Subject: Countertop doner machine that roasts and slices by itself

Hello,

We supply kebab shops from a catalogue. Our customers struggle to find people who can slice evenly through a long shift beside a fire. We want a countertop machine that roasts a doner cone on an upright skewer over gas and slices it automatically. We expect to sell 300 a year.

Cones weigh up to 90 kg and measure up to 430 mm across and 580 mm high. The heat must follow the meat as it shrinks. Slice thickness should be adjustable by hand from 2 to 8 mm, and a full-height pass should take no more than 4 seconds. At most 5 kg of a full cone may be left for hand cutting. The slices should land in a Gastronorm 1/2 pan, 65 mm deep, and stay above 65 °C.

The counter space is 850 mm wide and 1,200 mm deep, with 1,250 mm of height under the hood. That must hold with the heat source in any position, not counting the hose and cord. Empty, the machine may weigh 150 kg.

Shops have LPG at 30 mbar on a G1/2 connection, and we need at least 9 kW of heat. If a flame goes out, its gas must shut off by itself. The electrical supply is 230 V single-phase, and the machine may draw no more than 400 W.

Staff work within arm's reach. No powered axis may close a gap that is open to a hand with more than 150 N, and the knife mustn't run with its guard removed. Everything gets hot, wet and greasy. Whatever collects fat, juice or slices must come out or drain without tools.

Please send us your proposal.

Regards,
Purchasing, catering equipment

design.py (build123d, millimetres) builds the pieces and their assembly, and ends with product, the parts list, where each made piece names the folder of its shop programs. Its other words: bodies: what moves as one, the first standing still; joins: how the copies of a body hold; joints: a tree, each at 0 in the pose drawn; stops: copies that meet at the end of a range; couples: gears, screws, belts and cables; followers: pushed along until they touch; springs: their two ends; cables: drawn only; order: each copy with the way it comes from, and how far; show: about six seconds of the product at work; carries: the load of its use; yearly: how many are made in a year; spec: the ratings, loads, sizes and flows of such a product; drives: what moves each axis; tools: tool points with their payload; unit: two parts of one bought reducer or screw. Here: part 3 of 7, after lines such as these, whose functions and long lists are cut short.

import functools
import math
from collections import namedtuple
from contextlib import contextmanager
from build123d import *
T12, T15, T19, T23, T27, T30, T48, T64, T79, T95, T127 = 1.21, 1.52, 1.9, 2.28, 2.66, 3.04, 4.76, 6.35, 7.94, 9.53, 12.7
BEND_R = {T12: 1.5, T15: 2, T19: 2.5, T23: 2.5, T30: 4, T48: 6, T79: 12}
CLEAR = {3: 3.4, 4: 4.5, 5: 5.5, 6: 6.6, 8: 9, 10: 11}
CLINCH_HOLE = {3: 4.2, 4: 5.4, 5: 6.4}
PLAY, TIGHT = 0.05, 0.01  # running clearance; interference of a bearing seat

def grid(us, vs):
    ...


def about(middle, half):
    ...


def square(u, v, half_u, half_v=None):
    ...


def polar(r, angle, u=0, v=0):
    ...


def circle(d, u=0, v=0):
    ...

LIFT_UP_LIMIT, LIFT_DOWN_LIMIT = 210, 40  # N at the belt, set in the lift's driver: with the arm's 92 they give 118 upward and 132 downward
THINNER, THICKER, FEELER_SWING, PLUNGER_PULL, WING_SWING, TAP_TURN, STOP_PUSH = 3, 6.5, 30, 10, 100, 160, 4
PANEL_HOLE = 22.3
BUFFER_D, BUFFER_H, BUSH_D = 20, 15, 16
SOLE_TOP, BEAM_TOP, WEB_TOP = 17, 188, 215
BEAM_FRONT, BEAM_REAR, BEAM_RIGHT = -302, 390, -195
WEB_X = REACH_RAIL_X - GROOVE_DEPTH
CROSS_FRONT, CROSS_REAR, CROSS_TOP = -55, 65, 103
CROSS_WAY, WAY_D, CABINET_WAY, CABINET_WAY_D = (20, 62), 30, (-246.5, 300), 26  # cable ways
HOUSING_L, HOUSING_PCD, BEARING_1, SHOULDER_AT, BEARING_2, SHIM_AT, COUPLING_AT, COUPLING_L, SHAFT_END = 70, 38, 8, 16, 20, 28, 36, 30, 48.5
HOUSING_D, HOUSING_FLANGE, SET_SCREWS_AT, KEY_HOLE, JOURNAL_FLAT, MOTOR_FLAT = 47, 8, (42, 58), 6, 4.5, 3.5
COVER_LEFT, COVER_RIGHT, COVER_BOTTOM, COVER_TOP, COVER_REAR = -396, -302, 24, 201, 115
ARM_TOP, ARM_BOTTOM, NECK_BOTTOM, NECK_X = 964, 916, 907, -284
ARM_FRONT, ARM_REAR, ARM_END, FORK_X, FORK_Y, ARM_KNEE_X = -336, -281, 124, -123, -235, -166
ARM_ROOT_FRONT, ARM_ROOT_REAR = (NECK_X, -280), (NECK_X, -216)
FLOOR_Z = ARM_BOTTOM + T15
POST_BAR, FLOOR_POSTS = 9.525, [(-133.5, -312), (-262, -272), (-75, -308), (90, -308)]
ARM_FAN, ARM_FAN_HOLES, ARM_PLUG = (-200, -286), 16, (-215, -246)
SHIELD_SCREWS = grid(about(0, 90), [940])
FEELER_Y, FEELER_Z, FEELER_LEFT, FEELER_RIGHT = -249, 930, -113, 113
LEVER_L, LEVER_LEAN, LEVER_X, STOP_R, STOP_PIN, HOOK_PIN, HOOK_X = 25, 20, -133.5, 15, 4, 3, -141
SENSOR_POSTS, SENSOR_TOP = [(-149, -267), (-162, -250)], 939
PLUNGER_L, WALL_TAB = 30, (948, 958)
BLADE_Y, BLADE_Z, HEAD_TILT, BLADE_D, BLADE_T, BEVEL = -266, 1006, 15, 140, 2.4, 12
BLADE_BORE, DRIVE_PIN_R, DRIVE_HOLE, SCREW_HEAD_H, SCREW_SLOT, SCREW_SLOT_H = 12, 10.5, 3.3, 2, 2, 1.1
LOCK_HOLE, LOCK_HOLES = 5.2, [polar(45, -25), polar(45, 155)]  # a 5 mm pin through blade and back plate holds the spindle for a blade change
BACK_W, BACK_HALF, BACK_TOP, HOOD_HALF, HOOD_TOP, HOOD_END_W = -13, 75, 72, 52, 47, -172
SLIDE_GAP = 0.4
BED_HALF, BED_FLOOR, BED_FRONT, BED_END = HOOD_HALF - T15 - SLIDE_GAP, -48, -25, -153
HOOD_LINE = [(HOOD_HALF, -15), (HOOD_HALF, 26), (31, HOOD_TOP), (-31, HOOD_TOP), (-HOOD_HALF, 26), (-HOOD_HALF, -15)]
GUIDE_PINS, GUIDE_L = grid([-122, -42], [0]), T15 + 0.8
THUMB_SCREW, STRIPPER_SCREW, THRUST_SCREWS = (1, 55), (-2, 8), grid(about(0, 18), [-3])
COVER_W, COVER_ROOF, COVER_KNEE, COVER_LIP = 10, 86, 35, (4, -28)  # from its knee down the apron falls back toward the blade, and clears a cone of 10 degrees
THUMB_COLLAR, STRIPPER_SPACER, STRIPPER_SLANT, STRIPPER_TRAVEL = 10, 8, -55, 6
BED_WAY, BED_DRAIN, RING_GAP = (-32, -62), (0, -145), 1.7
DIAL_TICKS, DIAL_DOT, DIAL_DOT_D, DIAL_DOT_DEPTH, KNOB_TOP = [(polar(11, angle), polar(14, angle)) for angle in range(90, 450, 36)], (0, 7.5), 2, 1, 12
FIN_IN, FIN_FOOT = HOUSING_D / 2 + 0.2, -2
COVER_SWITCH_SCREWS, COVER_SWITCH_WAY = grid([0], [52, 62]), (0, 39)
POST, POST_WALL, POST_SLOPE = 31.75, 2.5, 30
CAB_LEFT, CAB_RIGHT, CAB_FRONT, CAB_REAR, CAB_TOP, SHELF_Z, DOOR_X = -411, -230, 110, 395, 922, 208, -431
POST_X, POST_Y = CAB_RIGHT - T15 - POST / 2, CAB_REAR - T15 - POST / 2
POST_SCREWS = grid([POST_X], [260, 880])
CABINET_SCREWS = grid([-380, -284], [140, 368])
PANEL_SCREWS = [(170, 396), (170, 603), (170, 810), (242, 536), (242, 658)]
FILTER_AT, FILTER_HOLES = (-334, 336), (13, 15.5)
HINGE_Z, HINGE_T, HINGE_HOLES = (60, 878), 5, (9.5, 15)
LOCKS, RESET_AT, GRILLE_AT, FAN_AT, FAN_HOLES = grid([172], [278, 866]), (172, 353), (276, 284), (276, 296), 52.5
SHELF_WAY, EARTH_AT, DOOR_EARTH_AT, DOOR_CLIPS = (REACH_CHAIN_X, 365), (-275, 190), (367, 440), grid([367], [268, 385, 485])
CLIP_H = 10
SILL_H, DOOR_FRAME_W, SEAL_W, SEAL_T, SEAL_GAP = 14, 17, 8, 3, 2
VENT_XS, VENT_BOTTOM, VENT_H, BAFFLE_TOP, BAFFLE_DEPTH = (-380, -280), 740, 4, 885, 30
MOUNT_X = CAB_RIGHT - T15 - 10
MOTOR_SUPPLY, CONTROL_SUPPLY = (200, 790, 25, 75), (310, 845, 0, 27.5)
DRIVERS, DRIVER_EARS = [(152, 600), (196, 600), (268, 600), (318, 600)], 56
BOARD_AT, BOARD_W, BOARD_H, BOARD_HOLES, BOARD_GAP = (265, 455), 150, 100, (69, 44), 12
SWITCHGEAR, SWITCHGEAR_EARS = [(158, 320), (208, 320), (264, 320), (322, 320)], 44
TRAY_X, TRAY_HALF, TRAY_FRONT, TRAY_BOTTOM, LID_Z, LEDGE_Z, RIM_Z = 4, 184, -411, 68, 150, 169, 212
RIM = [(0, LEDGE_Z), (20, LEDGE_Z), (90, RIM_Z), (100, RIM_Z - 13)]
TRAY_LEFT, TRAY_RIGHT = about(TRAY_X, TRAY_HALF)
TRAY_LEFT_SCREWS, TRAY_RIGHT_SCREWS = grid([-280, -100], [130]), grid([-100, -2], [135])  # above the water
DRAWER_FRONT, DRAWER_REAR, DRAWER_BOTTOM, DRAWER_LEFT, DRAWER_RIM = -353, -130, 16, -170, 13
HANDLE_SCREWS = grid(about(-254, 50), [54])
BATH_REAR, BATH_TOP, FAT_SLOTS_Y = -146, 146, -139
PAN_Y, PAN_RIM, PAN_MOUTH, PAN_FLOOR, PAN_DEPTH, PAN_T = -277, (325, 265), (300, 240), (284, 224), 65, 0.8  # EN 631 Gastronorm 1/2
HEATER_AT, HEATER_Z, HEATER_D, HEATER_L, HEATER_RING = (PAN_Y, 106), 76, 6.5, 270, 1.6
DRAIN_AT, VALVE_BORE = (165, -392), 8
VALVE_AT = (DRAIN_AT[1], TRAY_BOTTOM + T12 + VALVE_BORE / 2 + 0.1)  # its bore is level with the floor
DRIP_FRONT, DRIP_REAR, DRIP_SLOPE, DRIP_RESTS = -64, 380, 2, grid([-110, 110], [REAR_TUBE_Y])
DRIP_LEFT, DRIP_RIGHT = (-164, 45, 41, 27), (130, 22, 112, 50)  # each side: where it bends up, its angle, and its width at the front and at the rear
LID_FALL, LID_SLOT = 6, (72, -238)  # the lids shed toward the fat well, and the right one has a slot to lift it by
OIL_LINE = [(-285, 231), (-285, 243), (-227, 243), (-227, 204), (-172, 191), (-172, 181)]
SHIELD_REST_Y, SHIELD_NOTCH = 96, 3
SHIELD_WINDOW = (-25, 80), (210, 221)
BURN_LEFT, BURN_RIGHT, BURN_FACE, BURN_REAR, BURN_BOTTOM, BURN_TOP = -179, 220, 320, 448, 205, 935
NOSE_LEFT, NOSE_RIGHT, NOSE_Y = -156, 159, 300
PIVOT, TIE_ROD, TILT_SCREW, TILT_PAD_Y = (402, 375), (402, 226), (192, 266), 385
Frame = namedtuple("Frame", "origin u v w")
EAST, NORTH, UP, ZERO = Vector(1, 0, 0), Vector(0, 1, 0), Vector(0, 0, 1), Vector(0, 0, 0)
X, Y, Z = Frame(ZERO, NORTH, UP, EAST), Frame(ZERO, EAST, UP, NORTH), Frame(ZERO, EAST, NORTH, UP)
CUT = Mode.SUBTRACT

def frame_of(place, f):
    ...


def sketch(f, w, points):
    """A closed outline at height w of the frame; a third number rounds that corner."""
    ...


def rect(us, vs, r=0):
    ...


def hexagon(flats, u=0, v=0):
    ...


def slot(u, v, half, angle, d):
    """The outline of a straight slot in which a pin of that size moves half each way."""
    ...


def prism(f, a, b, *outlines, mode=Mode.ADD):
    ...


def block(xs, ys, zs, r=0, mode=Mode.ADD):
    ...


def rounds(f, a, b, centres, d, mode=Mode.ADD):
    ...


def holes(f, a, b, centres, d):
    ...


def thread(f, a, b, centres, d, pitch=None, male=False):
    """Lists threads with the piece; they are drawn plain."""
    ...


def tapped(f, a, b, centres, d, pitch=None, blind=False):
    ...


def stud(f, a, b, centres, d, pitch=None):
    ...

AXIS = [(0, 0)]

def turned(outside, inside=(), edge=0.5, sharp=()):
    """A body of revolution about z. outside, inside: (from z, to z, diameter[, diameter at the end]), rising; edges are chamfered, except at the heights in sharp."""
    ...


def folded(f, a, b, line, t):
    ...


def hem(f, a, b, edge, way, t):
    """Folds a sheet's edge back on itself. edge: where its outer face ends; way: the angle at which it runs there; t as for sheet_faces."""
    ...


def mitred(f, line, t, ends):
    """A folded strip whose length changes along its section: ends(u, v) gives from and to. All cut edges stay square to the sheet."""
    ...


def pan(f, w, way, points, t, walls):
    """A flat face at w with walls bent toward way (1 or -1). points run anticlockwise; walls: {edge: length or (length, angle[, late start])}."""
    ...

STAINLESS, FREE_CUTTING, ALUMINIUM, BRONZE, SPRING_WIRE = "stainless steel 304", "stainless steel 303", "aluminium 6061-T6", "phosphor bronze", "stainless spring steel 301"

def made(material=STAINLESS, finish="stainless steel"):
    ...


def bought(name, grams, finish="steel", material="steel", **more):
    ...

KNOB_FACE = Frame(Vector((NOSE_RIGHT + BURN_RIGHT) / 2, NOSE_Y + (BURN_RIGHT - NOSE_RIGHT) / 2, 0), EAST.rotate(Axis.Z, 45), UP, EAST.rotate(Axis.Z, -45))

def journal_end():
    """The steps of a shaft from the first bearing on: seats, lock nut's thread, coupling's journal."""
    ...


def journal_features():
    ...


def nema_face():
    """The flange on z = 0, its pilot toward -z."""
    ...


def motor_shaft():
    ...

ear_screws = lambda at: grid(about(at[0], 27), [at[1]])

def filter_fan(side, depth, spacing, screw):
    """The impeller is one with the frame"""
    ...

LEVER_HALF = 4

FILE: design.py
@made()
def make_arm_floor():
    inset = T23 + 0.4
    with BuildPart() as part:
        prism(Z, ARM_BOTTOM, FLOOR_Z, [(NECK_X + 1, -277), (ARM_KNEE_X + 1, ARM_FRONT + inset), (ARM_END - 1, ARM_FRONT + inset), (ARM_END - 1, ARM_REAR - inset),
                                       (FORK_X - T64 - 1, ARM_REAR - inset), (FORK_X - T64 - 1, FORK_Y - inset), (NECK_X + 1, ARM_ROOT_REAR[1] - inset - 0.2)])
        holes(Z, ARM_BOTTOM, FLOOR_Z, FLOOR_POSTS, CLEAR[4])
        holes(Z, ARM_BOTTOM, FLOOR_Z, [ARM_FAN], 36)
        holes(Z, ARM_BOTTOM, FLOOR_Z, square(*ARM_FAN, ARM_FAN_HOLES), CLEAR[3])
        holes(Z, ARM_BOTTOM, FLOOR_Z, ear_screws(ARM_PLUG), CLEAR[3])
    return part.part


@bought("fan 40 x 40 x 10, 24 V 1 W", 18, "black plastic", "PBT-GF30")
def make_arm_fan():
    with BuildPart() as part:
        filter_fan(40, 10, ARM_FAN_HOLES, 3)
    return part.part


@bought("fan filter 40 x 40 with washable mat", 5, "black plastic", "ABS")
def make_arm_filter():
    with BuildPart() as part:
        block((-21, 21), (-21, 21), (0, 4), 3)
        prism(Z, 2, 4, *[rect((-12, 12), about(6 * k, 2)) for k in range(-2, 3)], mode=CUT)
        holes(Z, 0, 4, square(0, 0, ARM_FAN_HOLES), CLEAR[3])
    return part.part


@made()
def make_bed():
    """The cutting unit slides on it."""
    with BuildPart() as part:
        folded(Y, BED_END, BED_FRONT, [(-BED_HALF, 12), (-BED_HALF, BED_FLOOR), (BED_HALF, BED_FLOOR), (BED_HALF, 12)], T30)
        for side in (-1, 1):
            tapped(X, side * BED_HALF, side * (BED_HALF - T30), GUIDE_PINS, 4)
        holes(Z, BED_FLOOR, BED_FLOOR + T30, [BED_WAY], BUSH_D)
        holes(Z, BED_FLOOR, BED_FLOOR + T30, [BED_DRAIN], 4)  # weep hole
    return part.part


@made()
def make_bed_end():
    r = BEND_R[T30] + T30
    with BuildPart() as part:
        prism(Y, BED_END - T79, BED_END, [(-BED_HALF, BED_FLOOR, r), (BED_HALF, BED_FLOOR, r), (BED_HALF, 12, 2), (-BED_HALF, 12, 2)])
        tapped(Y, BED_END - T79, BED_END, AXIS, 8)
    return part.part


@made()
def make_bed_front():
    """Fills the hood and shuts the motor's room against the slices; the bearing housing and the fins above it slide in its notch"""
    seat, notch, step = HOUSING_D / 2 + SLIDE_GAP, FIN_IN + T15 + SLIDE_GAP, FIN_FOOT - SLIDE_GAP
    chamfer = (T15 + SLIDE_GAP) * math.tan(math.radians(22.5))
    (_, shoulder), (crown, _), top = HOOD_LINE[1], HOOD_LINE[2], HOOD_TOP - T15 - SLIDE_GAP
    right = [(BED_HALF, BED_FLOOR, BEND_R[T30] + T30), (BED_HALF, shoulder - chamfer, 2), (crown - chamfer, top, 2), (notch, top), (notch, step), (seat, step)]
    with BuildPart() as part:
        prism(Y, BED_FRONT, BED_FRONT + T30, right + [(-u, *rest) for u, *rest in right[::-1]])
        holes(Y, BED_FRONT, BED_FRONT + T30, AXIS, 2 * seat)
    return part.part


@made()
def make_splash_shield():
    """Its lower edges are hemmed inward, and stay over 25 above the lids at the end of the stroke"""
    front, left, right, knee, low = ARM_FRONT - T12, -140, ARM_END + T64 + 1.6 + T12, 868, 824
    slant, bend = ARM_FRONT + 19, BEND_R[T12] + T12
    with BuildPart() as part:
        folded(Z, knee + 4, ARM_TOP + 4, [(left, front + 12), (left, front), (right, front), (right, front + 12)], T12)
        block((left - 1, left + bend + 1.5), (front, front + 12), (ARM_BOTTOM - 12, ARM_TOP + 4), mode=CUT)
        folded(X, left + bend + 1.5, right - bend - 1.5, [(front, knee + 8), (front, knee), (slant, low)], T12)
        prism(X, right - T12, right, [(front + bend, knee + 4), (front + bend, knee - 4), (slant + 8, low), (-275, low), (-220, 852, 12), (-220, FEELER_Z - 11, 3), (FEELER_Y - 11, FEELER_Z - 11, 11),
                                      (FEELER_Y - 11, FEELER_Z + 11, 11), (-220, FEELER_Z + 11, 3), (-222, 1048, 8), (-290, 1060, 8), (front + bend, 985, 12)])
        prism(X, left, left + T12, [(front + bend, knee + 4), (front + bend, knee - 4), (slant + 8, low), (-275, low), (-240, 850, 12), (-240, ARM_BOTTOM - 12, 5), (front + bend, ARM_BOTTOM - 12)])
        hem(X, left + bend + 1.5, right - bend - 1.5, (slant, low), math.degrees(math.atan2(low - knee, slant - front)), T12)
        for x, t in ((left, T12), (right, -T12)):
            hem(Y, slant + 8, -275, (x, low), -90, t)
        prism(Y, front, front + T12, rect(about(0, HOOD_HALF + 6), (908, ARM_TOP + 20), 4), mode=CUT)
        holes(Y, front, front + T12, SHIELD_SCREWS, CLEAR[5])
    return part.part


# ======== Feeler; y and z from its pivot ========
# Its knee slides on the meat and turns it 1.7 degrees for each mm; the face above would lie flat only at 33 degrees, past the stop.
# At its set angle the knee is 3.5 behind the blade's edge; the thickness screw sets 0.6 to 10.
FEELER_LINE, FEELER_SET = [(-10, -3), (9.6, -33.5), (1.6, -44.5)], 20


@made()
def make_feeler():
    with BuildPart() as part:
        folded(X, FEELER_LEFT, FEELER_RIGHT, FEELER_LINE, -T19)
    return part.part


def feeler_lug(t):
    """Its horn meets the arm's underside when the feeler is pushed right back."""
    tip, root = (tuple(Vector(y, ARM_BOTTOM - FEELER_Z).rotate(Axis.Z, FEELER_SWING))[:2] for y in (-38, -20))
    prism(X, 0, t, [(-13, 8, 7), (8, 8, 7), (12.5, -33, 4), (2, -47, 3), (-21, -40, 3), (*tip, 1.5), (*root, 4)])


D_FLAT, SET_FLAT = 2.5, 3.5


@made()
def make_driving_lug():
    with BuildPart() as part:
        feeler_lug(T64)
        holes(X, 0, T64, AXIS, 7.2)
        prism(frame_of(Rot(LEVER_LEAN, 0, 0), X), 0, T64, rect((-4, 4), (-4.5, -D_FLAT - 0.1)))
    return part.part


@made()
def make_plunger_lug():
    with BuildPart() as part:
        feeler_lug(T30)
        holes(X, 0, T30, AXIS, 6.2)
    return part.part


FEELER_BEARING_X = FORK_X - T64
FEELER_SHAFT_END = FEELER_BEARING_X - 11


@made(FREE_CUTTING)
def make_feeler_shaft():
    collar, lug = FEELER_BEARING_X + 5, FEELER_LEFT - T64
    with BuildPart() as part:
        turned([(FEELER_SHAFT_END, FEELER_BEARING_X - 1, 7.96), (FEELER_BEARING_X - 1, FEELER_BEARING_X, 7.96, 8), (FEELER_BEARING_X, collar, 8), (collar, lug, 10.4), (lug, FEELER_LEFT, 7)], [(FEELER_SHAFT_END, FEELER_SHAFT_END + 3, 6.1)], 0.3)
        block((-5, 5), (-5, -D_FLAT), (lug, FEELER_LEFT), mode=CUT)
        block((-5, 5), (-5, -SET_FLAT), about(LEVER_X, 2.5), mode=CUT)
    return part.part


@bought("sensor magnet NdFeB 6 x 3, diametrically magnetised", 0.6, "nickel")
def make_sensor_magnet():
    """Glued with its poles in line with the shaft's flats"""
    with BuildPart() as part:
        turned([(0, 3, 6)], edge=0.2)
    return part.part


@bought("DIN 988 shim ring 8 x 10.5 x 1", 0.3)
def make_small_shim():
    with BuildPart() as part:
        turned([(0, 1, 10.5)], [(0, 1, 8.1)], 0)
    return part.part


@made()
def make_feeler_lever():
    with BuildPart() as part:
        prism(Z, -T64 / 2, T64 / 2, rect(about(0, LEVER_HALF), (0, LEVER_L + 4), 3))
        prism(Z, -T64 / 2, T64 / 2, rect(about(0, 9.5), about(0, 9.5), 7))
        holes(Z, -T64, T64, AXIS, 8)
        holes(Z, -T64, T64, [(0, LEVER_L)], HOOK_PIN)
        holes(Y, -9.5, 0, AXIS, 3)
        thread(Y, -9.5, -4, AXIS, 3)
    return part.part


LEVER_TIP = polar(LEVER_L, 90 + LEVER_LEAN, FEELER_Y, FEELER_Z)
FEELER_SPRING_D, FEELER_WIRE = 6, 0.7
FEELER_SPRING_FROM = FLOOR_POSTS[0][1] + HOOK_PIN / 2 + PLAY
FEELER_SPRING_L = round(LEVER_TIP[0] - HOOK_PIN / 2 - PLAY - FEELER_SPRING_FROM, 1)


@bought("DIN 1469 grooved pin with neck 3 x 12, stainless", 0.7, "stainless steel", FREE_CUTTING)
def make_spring_pin():
    """The spring's hook lies in the neck, at z = 0"""
    with BuildPart() as part:
        turned([(-1.7, -0.5, HOOK_PIN), (-0.5, 0.5, 2), (0.5, 4.5, HOOK_PIN), (4.5, 10.3, HOOK_PIN + 0.08)], edge=0.2)
    return part.part


def coil_spring(d, wire, length):
    """A coil spring, with its hooks, is drawn as the tube that it fills"""
    turned([(0, length, d)], [(0, length, d - 2 * wire)], 0)


@made(SPRING_WIRE)
def make_feeler_spring():
    with BuildPart() as part:
        coil_spring(FEELER_SPRING_D, FEELER_WIRE, FEELER_SPRING_L)
    return part.part


@bought("Hall angle sensor 5 V, analogue output, with keyed plug", 14, "black plastic", "PBT-GF30")
def make_angle_sensor():
    with BuildPart() as part:
        block((-168, FEELER_SHAFT_END - 1.5), (-272, -240), (SENSOR_TOP - 16, SENSOR_TOP), 3)
        block((-174, -168), (-268, -258), (SENSOR_TOP - 12, SENSOR_TOP - 3))
        holes(Z, SENSOR_TOP - 16, SENSOR_TOP, SENSOR_POSTS, CLEAR[3])
    return part.part


PLUNGER_STEP, PLUNGER_FLOOR = 11, PLUNGER_L - 3


@made(FREE_CUTTING)
def make_plunger_housing():
    with BuildPart() as part:
        turned([(-7.5, -1.5, 16), (-1.5, 0, 14.5), (0, PLUNGER_L, 19)], [(-7.5, PLUNGER_STEP, 11), (PLUNGER_STEP, PLUNGER_FLOOR, 9.5), (PLUNGER_FLOOR, PLUNGER_L, 6)], sharp=[PLUNGER_FLOOR])
        thread(Z, -7.5, -1.5, AXIS, 16, 1, male=True)
    return part.part


@made(FREE_CUTTING)
def make_plunger():
    nose, body = FEELER_RIGHT - ARM_END - T64 + 0.1, FEELER_RIGHT + T30 + 0.3 - ARM_END - T64
    with BuildPart() as part:
        turned([(nose, body, 6), (body, PLUNGER_STEP - PLUNGER_PULL, 10.94), (PLUNGER_STEP - PLUNGER_PULL, PLUNGER_L, 5.9), (PLUNGER_L, PLUNGER_L + 12, 5)])
        thread(Z, PLUNGER_L + 12, PLUNGER_L + 2, AXIS, 5, male=True)
    return part.part


PLUNGER_SPRING_D, PLUNGER_WIRE = 8.6, 1
PLUNGER_SPRING_L = PLUNGER_FLOOR - PLUNGER_STEP + PLUNGER_PULL


@made(SPRING_WIRE)
def make_plunger_spring():
    with BuildPart() as part:
        coil_spring(PLUNGER_SPRING_D, PLUNGER_WIRE, PLUNGER_SPRING_L)
    return part.part


@bought("DIN 319 ball knob 25 x M5", 12, "black plastic", "bakelite")
def make_ball_knob():
    with BuildPart() as part:
        with Locations((0, 0, 14)):
            Sphere(12.5)
        rounds(Z, 0, 6, AXIS, 13)
        holes(Z, 0, 2.5, AXIS, 5.3)
        tapped(Z, 2.5, 14, AXIS, 5)
    return part.part


# ======== Cutting unit ========
GUIDE_D = 6.5
APRON_L = math.dist((COVER_W, COVER_KNEE), COVER_LIP)
APRON_WAY = math.degrees(math.atan2(COVER_LIP[1] - COVER_KNEE, COVER_LIP[0] - COVER_W))
on_apron = lambda down, under: polar(under, APRON_WAY - 90, *polar(down, APRON_WAY, COVER_W, COVER_KNEE))


@made()
def make_hood():
    with BuildPart() as part:
        folded(Y, HOOD_END_W, BACK_W, HOOD_LINE, T15)
        slots = [rect((w - THICKER - GUIDE_D / 2, w + THINNER + GUIDE_D / 2), about(v, GUIDE_D / 2 + 0.1), GUIDE_D / 2) for w, v in GUIDE_PINS]
        prism(X, -HOOD_HALF, HOOD_HALF, *slots, mode=CUT)
    return part.part


@made()
def make_hood_end():
    a, b = HOOD_END_W - T30, HOOD_END_W
    with BuildPart() as part:
        prism(Y, a, b, [(*p, BEND_R[T15] + T15 if p[1] > 0 else 1) for p in HOOD_LINE])
        holes(Y, a, b, AXIS, 8.7)
        holes(Y, a, b, THRUST_SCREWS, CLEAR[3])
        prism(Y, a, a + 0.3, *[slot((u + x) / 2, (v + y) / 2, math.dist((u, v), (x, y)) / 2, math.degrees(math.atan2(v, u)), 0.2) for (u, v), (x, y) in DIAL_TICKS], mode=CUT)  # each tick is an eighth of a millimetre
    return part.part


@made()
def make_back_plate():
    face = (BACK_W, BACK_W + T30)
    with BuildPart() as part:
        folded(Z, -30, BACK_TOP, [(-BACK_HALF, 8), (-BACK_HALF, BACK_W), (BACK_HALF, BACK_W), (BACK_HALF, 8)], T30)
        prism(X, -BACK_HALF, BACK_HALF, [on_apron(-6, T23 + 0.1), on_apron(APRON_L + 4, T23 + 0.1), on_apron(APRON_L + 4, -6), on_apron(-6, 0)], mode=CUT)  # the apron bears on these edges
        holes(Y, *face, AXIS, 28.5)
        holes(Y, *face, circle(HOUSING_PCD), CLEAR[4])
        holes(Y, *face, LOCK_HOLES[:1], LOCK_HOLE)
        holes(Y, *face, [COVER_SWITCH_WAY], 6)
        tapped(Y, *face[::-1], COVER_SWITCH_SCREWS, 3)
        for side in (-1, 1):
            holes(X, side * BACK_HALF, side * (BACK_HALF - T30), [THUMB_SCREW], CLINCH_HOLE[5])
        tapped(X, BACK_HALF, BACK_HALF - T30, [STRIPPER_SCREW], 4)
    return part.part


@made()
def make_housing_fin():
    """Two close the notch of the bed's front, from the bearing housing up to the hood's roof, at every thickness"""
    with BuildPart() as part:
        prism(X, -T15 / 2, T15 / 2, rect((BED_FRONT - THICKER - 2, BACK_W), (FIN_FOOT, HOOD_TOP - T15 - 0.1)))
    return part.part


COVER_SWITCH_SEAT = BACK_W + T30 + 3


@bought("magnetic guard switch 36 x 14 x 5, 24 V, NO contact, IP67", 6, "black plastic", "PBT-GF30")
def make_cover_switch():
    """While the cover is off, the blade is braked and can't start"""
    face = BACK_W + T30
    with BuildPart() as part:
        prism(Y, face, face + 5, rect((-7, 7), (BACK_TOP - 38, BACK_TOP - 2), 2))
        rounds(Y, BACK_W - 1, face, [COVER_SWITCH_WAY], 5.8)
        holes(Y, face, face + 5, COVER_SWITCH_SCREWS, CLEAR[3])
        holes(Y, COVER_SWITCH_SEAT, face + 5, COVER_SWITCH_SCREWS, 6.2)
    return part.part


@made(BRONZE, "bronze")
def make_guide_bush():
    with BuildPart() as part:
        turned([(0, GUIDE_L, GUIDE_D)], [(0, GUIDE_L, 4.2)], 0)
    return part.part


@made(FREE_CUTTING)
def make_thickness_screw():
    """z = 0 is the hood's end. The thrust plate forks its groove, and an 8 x 2 O-ring, squeezed under the knob, keeps the setting."""
    with BuildPart() as part:
        turned([(-25, -2 * T30 - PLAY, 8), (-2 * T30 - PLAY, 0.3 - T30, 5.5), (0.3 - T30, RING_GAP, 8), (RING_GAP, 6, 14), (6, KNOB_TOP, 20)])
        thread(Z, -25, -2 * T30 - PLAY, AXIS, 8, male=True)
        holes(Z, KNOB_TOP, KNOB_TOP - DIAL_DOT_DEPTH, [DIAL_DOT], DIAL_DOT_D)
    return part.part


@made(BRONZE, "bronze")
def make_thrust_plate():
    a, b = HOOD_END_W, HOOD_END_W + T30
    with BuildPart() as part:
        prism(Y, a, b, [(-24, -12, 3), (24, -12, 3), (24, 7, 3), (2.85, 7), (2.85, -2.85, 2.85), (-2.85, -2.85, 2.85), (-2.85, 7), (-24, 7, 3)])
        tapped(Y, a, b, THRUST_SCREWS, 3)
    return part.part


BLADE_MOTOR = "brushless motor NEMA 23, 48 V 100 W, 3000 rpm, 0.32 N m, IP65, with Hall sensors"


@bought(BLADE_MOTOR, 720, "black paint")
def make_blade_motor():
    with BuildPart() as part:
        nema_face()
        turned([(5, 66, 56)], edge=1)
        block((-36, -24), (-7, 7), (44, 60))
        holes(Z, -2, 41, AXIS, 8.1)
    return part.part


@bought(BLADE_MOTOR, 24)
def make_blade_motor_shaft():
    with BuildPart() as part:
        motor_shaft()
    return part.part


@made(FREE_CUTTING)
def make_spindle():
    """z from the bearing housing's nose"""
    seat = BACK_W + BLADE_T
    with BuildPart() as part:
        turned([(BACK_W + 0.3, seat, 11.96), (seat, seat + 4.5, 28), (seat + 4.5, BEARING_1, 16), *journal_end()], [(BACK_W + 0.3, BACK_W + 12, 8), (BACK_W + 12, BACK_W + 14.5, 6.8)], 0.4)
        thread(Z, BACK_W + 0.3, BACK_W + 12, AXIS, 8)
        journal_features()
        holes(Z, seat, seat + 4.5, [(DRIVE_PIN_R, 0)], 3)
    return part.part


@bought("radial shaft seal 16 x 28 x 7, food-grade FKM", 4, "black rubber", "rubber FKM")
def make_spindle_seal():
    with BuildPart() as part:
        turned([(0, 7, 28)], [(0, 2, 16), (2, 7, 24)], 0.3)
    return part.part


@made("stainless steel 420", "polished stainless steel")
def make_blade():
    """z = 0 faces the meat; the bevel lies behind."""
    with BuildPart() as part:
        turned([(0, BLADE_T, BLADE_D, BLADE_D - 2 * BLADE_T / math.tan(math.radians(BEVEL)))], [(0, BLADE_T, BLADE_BORE)], 0)
        holes(Z, 0, BLADE_T, [(DRIVE_PIN_R, 0)], DRIVE_HOLE)
        holes(Z, 0, BLADE_T, LOCK_HOLES, LOCK_HOLE)
    return part.part


@made(FREE_CUTTING)
def make_blade_screw():
    """The blade turns so that cutting tightens it."""
    with BuildPart() as part:
        turned([(-9.7, -2.2, 8), (-2.2, 0, 6.2), (0, SCREW_HEAD_H, 20)])
        thread(Z, -9.7, -2.2, AXIS, 8, male=True)
        block((-11, 11), about(0, SCREW_SLOT / 2), (SCREW_HEAD_H - SCREW_SLOT_H, SCREW_HEAD_H), mode=CUT)
    return part.part


COVER_HALF, STRIPPER_U = BACK_HALF + T12, BACK_HALF + T15


@made()
def make_blade_cover():
    """Its open slots slide over the thumb screws and the stripper's spacer."""
    bend, rear = BEND_R[T12] + T12, COVER_W - 29
    with BuildPart() as part:
        pan(Y, COVER_W, -1, rect(about(0, COVER_HALF), (COVER_KNEE, COVER_ROOF)), T12, {1: 29, 2: 27, 3: 29})
        for side in (-1, 1):
            prism(X, side * BACK_HALF, side * COVER_HALF, [(rear, COVER_KNEE), (rear, COVER_LIP[1], 3), (COVER_LIP[0] - T12, COVER_LIP[1], 2), (COVER_W - bend, COVER_KNEE - 14), (COVER_W - bend, COVER_KNEE)])
        slots = [rect((-30, w + d / 2), about(v, d / 2), d / 2) for (w, v), d in ((THUMB_SCREW, CLEAR[5]), (STRIPPER_SCREW, STRIPPER_SPACER + 0.4))]
        prism(X, -COVER_HALF, COVER_HALF, *slots, mode=CUT)
    return part.part


@made()
def make_cover_apron():
    """Welded to the cover's face and both cheeks. It bears on the back plate's flanges, so that the reach's push leaves it clear of blade and screw"""
    with BuildPart() as part:
        prism(X, -BACK_HALF, BACK_HALF, [on_apron(0.22, 0), on_apron(APRON_L, 0), on_apron(APRON_L, T23), on_apron(0.22, T23)])
    return part.part


@bought("switching magnet in a stainless case for welding, 20 x 7 x 12", 9, "stainless steel", STAINLESS)
def make_cover_magnet():
    with BuildPart() as part:
        prism(Y, BACK_W + 2, BACK_W + 9, rect((-10, 10), (BACK_TOP + 1, COVER_ROOF - T12)))
    return part.part


@made()
def make_stripper():
    """Its own screw holds it; the thumb screw's collar passes through it and bears on the cover."""
    with BuildPart() as part:
        prism(X, STRIPPER_U, STRIPPER_U + T15, [(-30, 78, 8), (8, 84, 8), (30, 54, 12), (22, -28, 6), (0, -28, 4), (-24, -8, 8)])
        slots = [slot(*at, STRIPPER_TRAVEL, STRIPPER_SLANT, d) for at, d in ((THUMB_SCREW, THUMB_COLLAR + 0.5), (STRIPPER_SCREW, CLEAR[4]))]
        prism(X, STRIPPER_U, STRIPPER_U + T15, *slots, mode=CUT)
    return part.part


@made()
def make_stripper_spacer():
    """Thicker than the cover, which the stripper's screw therefore doesn't pinch"""
    with BuildPart() as part:
        rounds(Z, 0, T15, AXIS, STRIPPER_SPACER)
        holes(Z, 0, T15, AXIS, 4.2)
    return part.part


@made(FREE_CUTTING)
def make_cover_screw():
    with BuildPart() as part:
        turned([(-8, -1.5, 5), (-1.5, 0, 3.9), (0, 5, THUMB_COLLAR), (5, 11, 20)])
        thread(Z, -8, -1.5, AXIS, 5, male=True)
    return part.part


# ======== Cabinet ========
CAB_INSIDE = ((CAB_LEFT + T15, CAB_RIGHT - T15), (CAB_FRONT + T15, CAB_REAR - T15))
hinge_screws = lambda side: [(CAB_LEFT + side * HINGE_HOLES[0] * (1 if side < 0 else 1.4), z + dz) for z in HINGE_Z for dz in about(0, HINGE_HOLES[1])]
AIR_SLOTS = [rect((-360, -302), about(170 + 14 * k, 4), 4) for k in range(11)]  # the lift fan's air leaves downward
VENTS = [rect(VENT_XS, (VENT_BOTTOM + 9 * k, VENT_BOTTOM + 9 * k + VENT_H), VENT_H / 2) for k in range(12)]  # the door fan's air leaves over the baffle
POST_ROOM = (about(POST_X, POST / 2 + 0.3), about(POST_Y, POST / 2 + 0.3))


@made()
def make_cabinet():
    front, rear = (CAB_FRONT, CAB_FRONT + T15), (CAB_REAR, CAB_REAR - T15)
    with BuildPart() as part:
        folded(Z, SOLE_TOP, CAB_TOP - T15, [(CAB_LEFT, CAB_FRONT + 18), (CAB_LEFT, CAB_FRONT), (CAB_RIGHT, CAB_FRONT), (CAB_RIGHT, CAB_REAR), (CAB_LEFT, CAB_REAR), (CAB_LEFT, CAB_REAR - 18)], T15)
        block((WEB_X - 0.5, CAB_RIGHT), (CAB_FRONT, CAB_FRONT + 20), (SOLE_TOP, BEAM_TOP + 0.5), mode=CUT)
        block((CAB_RIGHT - 6, CAB_RIGHT), (CAB_FRONT, CAB_REAR), (SOLE_TOP, BEAM_TOP + 0.5), mode=CUT)
        prism(Y, *front, rect((COVER_LEFT - 4, COVER_RIGHT + 7), (0, COVER_TOP + 3), 3), mode=CUT)
        holes(Y, *front, square(*FILTER_AT, *FILTER_HOLES), CLEAR[4])
        holes(X, CAB_RIGHT, CAB_RIGHT - T15, PANEL_SCREWS, CLEAR[4])
        holes(Y, *rear, POST_SCREWS, CLEAR[5])
        prism(Y, *rear, *VENTS, mode=CUT)
        holes(Y, *rear, hinge_screws(1), CLINCH_HOLE[4])
    return part.part


@made()
def make_cabinet_top():
    (x0, _), (y0, _) = POST_ROOM
    with BuildPart() as part:
        prism(Z, CAB_TOP - T15, CAB_TOP, [(CAB_LEFT, CAB_FRONT, 3.5), (CAB_RIGHT, CAB_FRONT, 3.5), (CAB_RIGHT, y0), (x0, y0), (x0, CAB_REAR), (CAB_LEFT, CAB_REAR, 3.5)])
    return part.part


@made()
def make_cabinet_shelf():
    (x0, x1), (y0, y1) = CAB_INSIDE
    (px, _), (py, _) = POST_ROOM
    with BuildPart() as part:
        prism(Z, SHELF_Z, SHELF_Z + T15, [(x0, y0, 2.2), (x1, y0, 2.2), (x1, py), (px, py), (px, y1), (x0, y1, 2.2)])
        holes(Z, SHELF_Z, SHELF_Z + T15, [SHELF_WAY], WAY_D)
        block((CABINET_WAY[0] - 24, CAB_RIGHT + 10), about(CABINET_WAY[1], 15), (SHELF_Z, SHELF_Z + T15), 7, CUT)
    return part.part


@made()
def make_cabinet_floor():
    (x0, _), (y0, y1) = CAB_INSIDE
    with BuildPart() as part:
        prism(Z, SOLE_TOP, SOLE_TOP + T15, [(x0, y0, 2.2), (WEB_X - 0.5, y0), (WEB_X - 0.5, y1), (x0, y1, 2.2)])
        holes(Z, SOLE_TOP, SOLE_TOP + T15, CABINET_SCREWS, CLEAR[5])
        prism(Z, SOLE_TOP, SOLE_TOP + T15, *AIR_SLOTS, mode=CUT)
    return part.part


@made()
def make_cabinet_sill():
    """One at the foot and one at the head of the opening: with the cabinet's flanges they give the door's seal a flat seat all round"""
    with BuildPart() as part:
        prism(X, CAB_LEFT, CAB_LEFT + T15, rect((CAB_FRONT + 18, CAB_REAR - 18), (0, SILL_H)))
    return part.part


@made()
def make_vent_baffle():
    """A box behind the slots, open only at the top: spray that comes in runs out again by the lowest slot"""
    wall = CAB_REAR - T15
    with BuildPart() as part:
        pan(Y, wall - BAFFLE_DEPTH, 1, rect((VENT_XS[0] - 5, VENT_XS[1] + 5), (VENT_BOTTOM - T12, BAFFLE_TOP)), T12, {k: BAFFLE_DEPTH for k in (0, 1, 3)})
    return part.part


DOOR_BOTTOM = SOLE_TOP + 2
DOOR_BACK = CAB_LEFT - SEAL_GAP
door_outline = lambda inset, r: rect((CAB_FRONT + inset, CAB_REAR - inset), (DOOR_BOTTOM + inset, CAB_TOP - inset), r)


@made()
def make_door_frame():
    """Closes the door's rim inward; it stiffens the door and carries the seal"""
    with BuildPart() as part:
        prism(X, DOOR_BACK - T12, DOOR_BACK, door_outline(T12 + 0.03, 1))
        prism(X, DOOR_BACK - T12, DOOR_BACK, door_outline(DOOR_FRAME_W, 5), mode=CUT)
    return part.part


@bought("self-adhesive closed-cell EPDM foam tape 8 x 3", 10, "black rubber", "foam")
def make_door_seal():
    """The locks squeeze it by a third"""
    with BuildPart() as part:
        prism(X, DOOR_BACK, DOOR_BACK + SEAL_T, door_outline(4.5, SEAL_W + 2))
        prism(X, DOOR_BACK, DOOR_BACK + SEAL_T, door_outline(4.5 + SEAL_W, 2), mode=CUT)
    return part.part


@made()
def make_door():
    depth, face = DOOR_BACK - DOOR_X, (DOOR_X, DOOR_X + T12)
    with BuildPart() as part:
        pan(X, DOOR_X, 1, door_outline(0, 0), T12, {k: depth for k in range(4)})
        holes(X, *face, LOCKS + [RESET_AT], PANEL_HOLE)
        holes(X, *face, [FAN_AT], 112)
        holes(X, *face, square(*FAN_AT, FAN_HOLES), CLEAR[4])
        holes(Y, CAB_REAR, CAB_REAR - T12, hinge_screws(-1), CLINCH_HOLE[4])
    return part.part


GRILLE_HALF, GRILLE_DEPTH = (64, 92), 18


@made()
def make_grille():
    y, z = GRILLE_AT
    outer = DOOR_X - GRILLE_DEPTH
    with BuildPart() as part:
        pan(X, outer, 1, rect(about(y, GRILLE_HALF[0]), about(z, GRILLE_HALF[1])), T12, {k: GRILLE_DEPTH for k in range(4)})
        prism(X, outer, outer + T12, *[rect(about(y + 25 * (i - 1.5), 7), about(z + 15 * (j - 3.5), 3), 3) for i in range(4) for j in range(8)], mode=CUT)
        holes(Z, *about(z, GRILLE_HALF[1]), [(DOOR_X - 9.5, y)], CLEAR[4])
    return part.part


@made()
def make_grille_bracket():
    with BuildPart() as part:
        folded(Y, -15, 15, [(-15, 0), (0, 0), (0, 16)], T19)
        holes(Z, 0, T19, [(-9.5, 0)], CLINCH_HOLE[4])
    return part.part


@bought("filter mat 120 x 115", 10, "white felt", "felt")
def make_filter_mat():
    with BuildPart() as part:
        prism(X, DOOR_X - GRILLE_DEPTH + T12 - 0.5, DOOR_X, rect(about(FAN_AT[0], 60), about(FAN_AT[1] - 6, 57.5)))
    return part.part


@bought("fan 120 x 120 x 25, 24 V 3 W, with finger guard", 160, "black plastic", "PBT-GF30")
def make_cabinet_fan():
    with BuildPart() as part:
        filter_fan(120, 25, FAN_HOLES, 4)
    return part.part


DOOR_HINGE = "surface hinge 50 x 40, 180 degrees"


def hinge_leaf(side, knuckles):
    """The pin stands on the z axis; the leaf lies on y = -HINGE_T."""
    reach = HINGE_HOLES[0] * (1 if side < 0 else 1.4)
    block(sorted((side * (HINGE_T + 0.2), side * 19.5)), (-HINGE_T, 0), (-25, 25))
    for a, b in knuckles:
        rounds(Z, a, b, AXIS, 2 * HINGE_T)
        block(sorted((0, side * 6)), (-HINGE_T, 0), (a, b))
    screws = grid([side * reach], about(0, HINGE_HOLES[1]))
    holes(Y, 0, -HINGE_T, screws, CLEAR[4])
    holes(Y, 0, -2.5, screws, 7.8)


@bought(DOOR_HINGE, 30, "black paint", "zinc")
def make_fixed_leaf():
    with BuildPart() as part:
        hinge_leaf(1, [(-25, -8.05), (8.05, 25)])
        rounds(Z, -9, 9, AXIS, 4)
    return part.part


@bought(DOOR_HINGE, 25, "black paint", "zinc")
def make_door_leaf():
    with BuildPart() as part:
        hinge_leaf(-1, [(-8, 8)])
        holes(Z, -8, 8, AXIS, 4.1)
    return part.part


DOOR_LOCK = "quarter-turn lock M22 with cam and stop"
CAM_Z = DOOR_X - CAB_LEFT - T15


@bought(DOOR_LOCK, 30, "black paint", "zinc")
def make_lock_barrel():
    with BuildPart() as part:
        turned([(0, 3, 32), (3, 5, 32, 27)])
        stud(Z, 0, -18, AXIS, 22, 1.5)
        holes(Z, -18, 5, AXIS, 14.1)
    return part.part


@bought(DOOR_LOCK, 15, "black paint", "zinc")
def make_lock_plug():
    with BuildPart() as part:
        turned([(CAM_Z, 1, 14)])
        block((-4, 4), (-4, 4), (1, 4.5))
        block((-4, 4), (-4, 4), (CAM_Z - 2.8, CAM_Z))
        tapped(Z, CAM_Z - 2.8, CAM_Z + 8, AXIS, 5)
    return part.part


@bought("lock cam 50 x 3 with square hole and ramped tip", 20)
def make_lock_cam():
    """Its ramps draw the door on to the seal"""
    with BuildPart() as part:
        block((-10, 50), (-9, 9), (CAM_Z - 3, CAM_Z), 5)
        block(about(0, 4.05), about(0, 4.05), (CAM_Z - 3, CAM_Z), mode=CUT)
        prism(X, 25, 50, *[[(side * 2, CAM_Z), (side * 9, CAM_Z), (side * 9, CAM_Z - 2)] for side in (-1, 1)], mode=CUT)
    return part.part


@bought("panel nut M22 x 1.5", 8, "zinc steel")
def make_panel_nut():
    with BuildPart() as part:
        prism(Z, 0, 5, hexagon(27))
        tapped(Z, 0, 5, AXIS, 22, 1.5)
    return part.part


@bought("illuminated push button 22 mm, NO contact 250 V 3 A", 40, "#2f9a48 plastic", "PC V0")
def make_reset_button():
    with BuildPart() as part:
        turned([(-38, -12, 20), (-12, 0, 22), (0, 3, 26), (3, 5, 17)])
        thread(Z, 0, -12, AXIS, 22, 1.5, male=True)
    return part.part


# ======== Electrics ========
spaced = lambda y, z, half_y, half_z: grid(about(y, half_y) if half_y else [y], about(z, half_z))

EAR_SCREWS = [p for y, z in DRIVERS for p in spaced(y, z, 0, DRIVER_EARS)] + [p for y, z in SWITCHGEAR for p in spaced(y, z, 0, SWITCHGEAR_EARS)]
SUPPLY_SCREWS = spaced(*MOTOR_SUPPLY) + spaced(*CONTROL_SUPPLY)


@made("galvanised steel DX51D", "zinc steel")
def make_mounting_plate():
    a, b = MOUNT_X, MOUNT_X + T19
    with BuildPart() as part:
        prism(X, a, b, rect((132, 356), (255, 905), 4))
        holes(X, a, b, PANEL_SCREWS, 7.1)
        holes(X, a, b, square(*BOARD_AT, *BOARD_HOLES), CLINCH_HOLE[3])
        holes(X, a, b, SUPPLY_SCREWS, CLEAR[4])
        holes(X, a, b, EAR_SCREWS, CLINCH_HOLE[4])
    return part.part


def supply_case(width, height, spacing):
    block(about(0, width / 2), about(0, height / 2), (0, 30))
    block(about(0, width / 2 - 4), (-height / 2, -height / 2 + 14), (16, 30), mode=CUT)
    prism(Z, 29, 30, *[rect(about(0, width / 2 - 12), about(12 * k, 2.5)) for k in range(-2, int(height / 24))], mode=CUT)
    tapped(Z, 0, 8, spaced(0, 0, *spacing), 4)


@bought("power supply 230 V to 48 V 7.3 A, 350 W", 760, "aluminium", ALUMINIUM)
def make_motor_supply():
    with BuildPart() as part:
        supply_case(115, 215, MOTOR_SUPPLY[2:])
    return part.part


@bought("power supply 230 V to 24 V 2.2 A, 50 W", 230, "aluminium", ALUMINIUM)
def make_control_supply():
    with BuildPart() as part:
        supply_case(82, 99, CONTROL_SUPPLY[2:])
    return part.part


def eared_case(width, ears, depth):
    """A case on a foot with two screw ears, and a row of terminals on its face."""
    block(about(0, width / 2), about(0, ears + 6), (0, 2.5), 2)
    block(about(0, width / 2), about(0, ears - 7), (2.5, depth))
    block(about(0, width / 4), about(0, ears - 14), (depth, depth + 9))
    holes(Z, 0, 2.5, spaced(0, 0, 0, ears), CLEAR[4])


@bought("closed-loop stepper driver 24 to 50 V, 7 A peak, with torque limit, enable input, and alarm and brake outputs", 280, "black paint", ALUMINIUM)
def make_stepper_driver():
    with BuildPart() as part:
        eared_case(34, DRIVER_EARS, 76)
    return part.part


@bought(f"step-servo driver 24 to 50 V, 7 A peak, with a torque limit for each direction (CiA 402; set to {LIFT_UP_LIMIT} N up and {LIFT_DOWN_LIMIT} N down at the belt), enable input, and limit-reached, alarm and brake outputs", 290, "black paint", ALUMINIUM)
def make_lift_driver():
    with BuildPart() as part:
        eared_case(34, DRIVER_EARS, 76)
    return part.part


@bought("brushless motor driver 24 to 56 V, 8 A peak, with Hall and brake inputs, alarm and tacho outputs and status lamp", 300, "#2a4f8a paint", ALUMINIUM)
def make_blade_driver():
    with BuildPart() as part:
        eared_case(34, DRIVER_EARS, 80)
    return part.part


@bought("two-pole residual-current circuit breaker (RCBO) 230 V C6, 30 mA, panel mount", 220, "#d9d9d4 plastic", "PA6 V0")
def make_breaker():
    with BuildPart() as part:
        eared_case(36, SWITCHGEAR_EARS, 64)
    return part.part


@bought("contactor 9 A with holding contact, coil 24 V", 340, "#55585c plastic", "PA6 V0")
def make_contactor():
    with BuildPart() as part:
        eared_case(45, SWITCHGEAR_EARS, 78)
    return part.part


@bought("solid-state relay 230 V 10 A, input 5 V", 90, "black plastic", "PBT-GF30 V0")
def make_heater_relay():
    with BuildPart() as part:
        eared_case(45, SWITCHGEAR_EARS, 24)
    return part.part


@bought("terminal strip 12-way with earth bar, 400 V 24 A", 110, "#8a8c8e plastic", "PA6 V0")
def make_terminal_strip():
    with BuildPart() as part:
        eared_case(42, SWITCHGEAR_EARS, 32)
    return part.part


@bought("mains filter 250 V 6 A", 120, "nickel")
def make_mains_filter():
    with BuildPart() as part:
        block((-22, 22), (-32, 32), (0, 29), 3)
        tapped(Z, 0, 8, square(0, 0, *FILTER_HOLES), 4)
    return part.part


@bought("earth stud M5 for welding, with ring lugs, lock washer and nut", 8, "stainless steel", STAINLESS)
def make_earth_stud():
    with BuildPart() as part:
        turned([(0, 1, 6.5), (1, 4, 10), (4, 14, 5)], edge=0.2)
        prism(Z, 4, 8, hexagon(8))
        block((-3, 3), (-16, 16), (2, 3), 2)
    return part.part


@bought("adhesive cable clip", 1, "white plastic", "PA6")
def make_cable_clip():
    with BuildPart() as part:
        block((-9, 9), (-9, 9), (0, 2), 2)
        block((-4, 4), (-3, 3), (2, 14))
        holes(Y, -3, 3, [(0, CLIP_H)], 3.4)
    return part.part


@made("FR4", "green")
def make_main_board():
    with BuildPart() as part:
        block(about(0, BOARD_W / 2), about(0, BOARD_H / 2), (0, 1.6))
        holes(Z, 0, 1.6, square(0, 0, *BOARD_HOLES), 3.2)
    return part.part


@bought("earthed mains plug CEE 7/7, 250 V 16 A", 45, "#c9c9c9 plastic", "PVC")
def make_mains_plug():
    with BuildPart() as part:
        turned([(0, 18, 36), (18, 40, 30, 14)])
        rounds(Z, 0, -19, grid(about(0, 9.5), [0]), 4.8)
    return part.part


# ======== Tray ========
# The tray is welded tight all round, and has two rooms. The front one is a water bath of 1.4 l, in which the pan for the slices hangs; the valve empties it.
# The rear one is the fat well: drip tray and lids shed into it, and its floor is open to the drawer, which takes 2.6 l and is emptied without tools.
TRAY_FLOOR, RAIL_Z = TRAY_BOTTOM + T12, TRAY_BOTTOM - T23
SEAM, LEFT_FLARE_END = 0.03, BEAM_FRONT - T30 - 6


@made()
def make_tray_front():
    line = [(CROSS_FRONT - T12, TRAY_BOTTOM), (TRAY_FRONT, TRAY_BOTTOM)] + [(TRAY_FRONT - out, z) for out, z in RIM]
    with BuildPart() as part:
        mitred(X, line, -T12, lambda y, z: about(TRAY_X, TRAY_HALF + max(TRAY_FRONT - y, -T12) - SEAM))
        holes(Z, TRAY_BOTTOM, TRAY_FLOOR, [DRAIN_AT], 12)
        prism(Z, TRAY_BOTTOM, TRAY_FLOOR, *[slot(TRAY_X + 84 * (k - 1.5), FAT_SLOTS_Y, 33, 0, 8) for k in range(4)], mode=CUT)  # from the fat well to the drawer
    return part.part


def tray_side(side, rear):
    """The wall on that side, with its flared rim as far back as rear."""
    wall = TRAY_X + side * TRAY_HALF
    mitred(Y, [(wall, TRAY_BOTTOM)] + [(wall + side * out, z) for out, z in RIM], side * T12, lambda x, z: (TRAY_FRONT - side * (x - wall) + SEAM, rear))
    return wall


@made()
def make_tray_left():
    with BuildPart() as part:
        wall = tray_side(-1, LEFT_FLARE_END)
        block((wall, wall + T12), (BEAM_FRONT - 20, CROSS_FRONT), (TRAY_BOTTOM, LEDGE_Z - 5))
        holes(X, wall, wall + T12, TRAY_LEFT_SCREWS, CLEAR[6])
        holes(X, wall, wall + T12, [HEATER_AT], PANEL_HOLE)
    return part.part


@made()
def make_tray_lip():
    """Stands on the rear edge of the left flare, under the oil shield, and keeps the fat off the beam."""
    edge = [(TRAY_LEFT - out, z) for out, z in RIM[:3]]
    with BuildPart() as part:
        prism(Y, LEFT_FLARE_END, LEFT_FLARE_END + T12, [*edge, (edge[2][0], RIM_Z + 14, 4), (edge[1][0], LEDGE_Z + 14, 10), (TRAY_LEFT, LEDGE_Z + 14, 4)])
    return part.part


@made()
def make_tray_right():
    with BuildPart() as part:
        wall = tray_side(1, 12)
        block((wall - T12, wall), (CROSS_FRONT, 20), (TRAY_BOTTOM, CROSS_TOP + 7), mode=CUT)
        holes(X, wall - T12, wall, TRAY_RIGHT_SCREWS, CLINCH_HOLE[5])
        holes(X, wall - T12, wall, [VALVE_AT], VALVE_BORE)
    return part.part


@made()
def make_tray_rear():
    """The drip tray's edge lies on its flange, and sheds the fat through the slots"""
    with BuildPart() as part:
        folded(X, *about(TRAY_X, TRAY_HALF - T12), [(CROSS_FRONT, TRAY_BOTTOM), (CROSS_FRONT, LID_Z), (CROSS_FRONT - 24, LID_Z)], T12)
        prism(Z, LID_Z - T12, LID_Z, *[rect(about(TRAY_X + 86 * (k - 1.5), 38), (DRIP_FRONT - 9, DRIP_FRONT + 2), 3) for k in range(4)], mode=CUT)
    return part.part


@made()
def make_bath_top():
    """Carries the pan by its rim, and turns down as the wall between water and fat"""
    with BuildPart() as part:
        folded(X, *about(TRAY_X, TRAY_HALF - T12), [(BATH_REAR, TRAY_FLOOR), (BATH_REAR, BATH_TOP), (TRAY_FRONT + T12, BATH_TOP)], T12)
        prism(Z, BATH_TOP - T12, BATH_TOP, rect(about(TRAY_X, PAN_MOUTH[0] / 2 + 1.5), about(PAN_Y, PAN_MOUTH[1] / 2 + 1.5), 20), mode=CUT)
    return part.part


@bought("Gastronorm pan GN 1/2, 65 deep, stainless", 700, "stainless steel", STAINLESS)
def make_meat_pan():
    """z = 0 lies under its rim; its floor hangs 8 deep in the water."""
    outline = lambda size, less=0: rect(about(0, size[0] / 2 - less), about(0, size[1] / 2 - less), 22 - less)
    with BuildPart() as part:
        prism(Z, 0, PAN_T, outline(PAN_RIM))
        loft([sketch(Z, PAN_T - PAN_DEPTH, outline(PAN_FLOOR)), sketch(Z, 0, outline(PAN_MOUTH))], ruled=True)
        loft([sketch(Z, 2 * PAN_T - PAN_DEPTH, outline(PAN_FLOOR, PAN_T)), sketch(Z, PAN_T, outline(PAN_MOUTH, PAN_T))], ruled=True, mode=CUT)
    return part.part


GUIDE_HALF, DRAIN_RING = TRAY_HALF - 18, 0.85  # the ring as squeezed


@made()
def make_drawer_guide():
    """y from the edge of the drawer's rim; its outer end widens the way in"""
    with BuildPart() as part:
        prism(Z, -T23 / 2, T23 / 2, [(-GUIDE_HALF, 0.8, 2), (GUIDE_HALF - 20, 0.8), (GUIDE_HALF, 5, 2), (GUIDE_HALF, 14, 2), (-GUIDE_HALF, 14, 2)])
    return part.part


@made()
def make_drawer_keeper():
    """The drawer's rim runs on it; its bent end picks the drawer up from the counter"""
    knee = GUIDE_HALF + 2
    with BuildPart() as part:
        folded(Y, -11.5, 11.5, [(-GUIDE_HALF, 0), (knee, 0), polar(14, -20, knee)], -T15)
    return part.part


@made()
def make_drain_socket():
    with BuildPart() as part:
        turned([(0, 8, 18)], [(0, 8, 10)])
        thread(Z, 8, 0, AXIS, 10, 1)
    return part.part


@bought("DIN 910 screw plug M10 x 1, stainless", 11, "stainless steel", STAINLESS)
def make_drain_plug():
    with BuildPart() as part:
        turned([(0, 3, 14)], edge=0.3)
        prism(Z, 3, 9, hexagon(10))
        stud(Z, 0, -8, AXIS, 10, 1)
    return part.part


@bought("DIN 7603 sealing ring 10 x 14 x 1, PTFE", 0.2, "white plastic", "PTFE")
def make_drain_ring():
    with BuildPart() as part:
        turned([(0, DRAIN_RING, 14)], [(0, DRAIN_RING, 10.2)], 0)
    return part.part


G38, VALVE_SOCKET_L, VALVE_BALL = (16.66, 1.337), 13, 17  # G3/8


@bought("weld socket G3/8 with a seat of 8 mm bore, stainless", 18, "stainless steel", STAINLESS)
def make_valve_socket():
    with BuildPart() as part:
        turned([(0, VALVE_SOCKET_L, 22)], [(0, VALVE_SOCKET_L, VALVE_BORE)])
        tapped(Z, VALVE_SOCKET_L, 2.5, AXIS, *G38)
    return part.part


DRAIN_VALVE = "mini ball valve G3/8, stainless, with stops"


@bought(DRAIN_VALVE, 70, "stainless steel", STAINLESS)
def make_valve_body():
    with BuildPart() as part:
        stud(Z, 0, -9, AXIS, *G38)
        prism(Z, 0, 28, hexagon(21))
        rounds(Z, 28, 39, AXIS, 19)
        holes(Z, -9, 39, AXIS, VALVE_BORE)
        holes(Y, -7, 7 + PLAY, [(0, VALVE_BALL)], 13.04)
        holes(Y, 7, 12, [(0, VALVE_BALL)], 7.04)
    return part.part


@bought(DRAIN_VALVE, 15, "stainless steel", STAINLESS)
def make_valve_lever():
    with BuildPart() as part:
        rounds(Y, -7, 7, [(0, VALVE_BALL)], 13)
        rounds(Y, 7, 14, [(0, VALVE_BALL)], 7)
        prism(Y, 14, 19, rect((-22, 7), about(VALVE_BALL, 5), 3))
        holes(X, -7, 7, [(0, VALVE_BALL)], VALVE_BORE)
    return part.part


def lid():
    half = TRAY_HALF / 2 - 1.5
    folded(X, -half, half, [(TRAY_FRONT - 14, LEDGE_Z + T12), (TRAY_FRONT + 4, LEDGE_Z + T12), (TRAY_FRONT + 4, LID_Z + LID_FALL), (DRIP_FRONT - 4, LID_Z)], T12)


@made()
def make_lid():
    with BuildPart() as part:
        lid()
        prism(Z, LID_Z, LEDGE_Z, slot(*LID_SLOT, 15, 90, 10), mode=CUT)
    return part.part


@made()
def make_left_lid():
    with BuildPart() as part:
        lid()
    return part.part


DRIP_HUB = -DRIP_FRONT / math.cos(math.radians(DRIP_SLOPE))


@made()
def make_drip_tray():
    """y from its front edge; it falls toward the fat well. Its right side laps the tray's flare, out past the large plate's rim, and its left lies under the oil shield."""
    length, (left, left_angle, left_wide, left_narrow), (right, right_angle, right_wide, right_narrow) = DRIP_REAR - DRIP_FRONT + 6, DRIP_LEFT, DRIP_RIGHT
    side = lambda x, angle: Frame(Vector(x, 0, 0), EAST.rotate(Axis.Y, -angle), NORTH, UP.rotate(Axis.Y, -angle))
    with BuildPart() as part:
        pan(Z, 0, 1, rect((left, right), (0, length)), T12, {1: (right_wide, right_angle), 2: (20, 45), 3: (left_wide, left_angle)})
        prism(side(right, right_angle), -2, 2, [(right_wide - 12, -1), (right_wide, 12, 8), (76, 385, 40), (right_narrow, length), (right_wide + 1, length), (right_wide + 1, -1)], mode=CUT)
        prism(side(left, 180 - left_angle), -2, 2, [(left_wide, 195), (left_narrow, 265, 20), (left_narrow, length), (left_wide + 1, length), (left_wide + 1, 195)], mode=CUT)
        holes(Z, 0, T12, [(0, DRIP_HUB)], 63.5)
    return part.part


COLLAR_D, COLLAR_WALL, COLLAR_H = 66.675, 1.5, 17


@made()
def make_drip_collar():
    with BuildPart() as part:
        turned([(0, COLLAR_H, COLLAR_D)], [(0, COLLAR_H, COLLAR_D - 2 * COLLAR_WALL)], 0)
    return part.part


@made()
def make_oil_shield():
    with BuildPart() as part:
        folded(Y, -380, CAB_FRONT - 2, OIL_LINE, -T12)
        block(about(OIL_LINE[0][0], 2), about(SHIELD_REST_Y + T30 / 2, 2), about(OIL_LINE[0][1], SHIELD_NOTCH), mode=CUT)
        prism(X, *about(OIL_LINE[2][0], 2), rect(*SHIELD_WINDOW, 2), mode=CUT)
    return part.part


@made()
def make_drawer():
    top = RAIL_Z
    with BuildPart() as part:
        folded(X, DRAWER_LEFT, TRAY_RIGHT, [(DRAWER_FRONT - DRAWER_RIM, top), (DRAWER_FRONT, top), (DRAWER_FRONT, DRAWER_BOTTOM), (DRAWER_REAR, DRAWER_BOTTOM),
                                            (DRAWER_REAR, top), (DRAWER_REAR + DRAWER_RIM, top)], T12)
    return part.part


@made()
def make_drawer_front():
    with BuildPart() as part:
        folded(Y, DRAWER_FRONT - 2, DRAWER_REAR + 8, [(TRAY_RIGHT, 135), (TRAY_RIGHT, 2), (TRAY_RIGHT + 13, 2)], T15)
        holes(X, TRAY_RIGHT, TRAY_RIGHT + T15, HANDLE_SCREWS, CLEAR[6])
    return part.part


@made()
def make_drawer_end():
    with BuildPart() as part:
        folded(Y, DRAWER_FRONT - 1, DRAWER_REAR + 1, [(DRAWER_LEFT, RAIL_Z + T12), (DRAWER_LEFT, 2), (DRAWER_LEFT - 13, 2)], -T15)
    return part.part


@made()
def make_strainer():
    """Stands in the pan, and keeps the slices out of their own juice; a finger lifts it by the slot."""
    (left, right), top = about(0, PAN_FLOOR[0] / 2 - 8), 8
    with BuildPart() as part:
        folded(Y, *about(0, PAN_FLOOR[1] / 2 - 9), [(right, 0), (right, top), (left, top), (left, 0)], T12)
        holes(Z, top - T12, top, grid([30 * k for k in range(-3, 4)], [30 * k for k in range(-3, 4)]), 5)
        prism(Z, top - T12, top, slot(left + 20, 18, 9, 90, 14), mode=CUT)
    return part.part


@bought("bridge handle 100 centres with M6 inserts", 45, "black plastic", "PA6-GF30")
def make_drawer_handle():
    with BuildPart() as part:
        prism(Y, -10, 10, [(-64, 0), (-42, 0), (-34, 28, 8), (34, 28, 8), (42, 0), (64, 0), (50, 43, 10), (-50, 43, 10)])
        tapped(Z, 0, 12, grid(about(0, 50), [0]), 6)
    return part.part


@bought("immersion heater 230 V 250 W, earthed stainless sheath, potted M22 head IP67 with cord, 85 C thermostat and dry-run thermal fuse", 260, "stainless steel", STAINLESS)
def make_bath_heater():
    """z = 0 lies on the inside of the tray's wall; the hairpin drops to the floor and runs under the pan"""
    drop, bend = HEATER_Z - HEATER_AT[1], 10
    with BuildPart() as part:
        with BuildLine() as path:
            FilletPolyline((-bend, 0, 5), (-bend, 0, 19), (-bend, drop, 19), (-bend, drop, HEATER_L), (bend, drop, HEATER_L), (bend, drop, 19), (bend, 0, 19), (bend, 0, 5), radius=bend - 0.5)
        with BuildSketch(Plane(origin=(-bend, 0, 5))):
            Circle(HEATER_D / 2)
        sweep(path=path.line)
        rounds(Z, HEATER_RING, 6, AXIS, 32)
        stud(Z, HEATER_RING, -14, AXIS, 22, 1.5)
    return part.part


@bought("flat sealing ring 22 x 30 x 2, silicone", 1, "#b04a30 rubber", "silicone")
def make_heater_ring():
    with BuildPart() as part:
        turned([(0, 2, 30)], [(0, 2, 22)], 0)
    return part.part


# ======== Burner ========
SIDE_Z = (BURN_BOTTOM + T12, BURN_TOP - T23)
FLANGE_Y = BURN_REAR - T12
FRONT_IN = BURN_FACE + T12
KNOB_REAR = NOSE_Y + BURN_RIGHT - NOSE_RIGHT
TIE_R = math.dist(PIVOT, TIE_ROD)
TIE_ANGLE = math.degrees(math.atan2(TIE_ROD[1] - PIVOT[1], TIE_ROD[0] - PIVOT[0]))
PIVOT_D = 12
TILT_NUT_D = 19
TILT_NUT_U = (TILT_SCREW[0] - KNOB_FACE.origin.X) * math.sqrt(2)
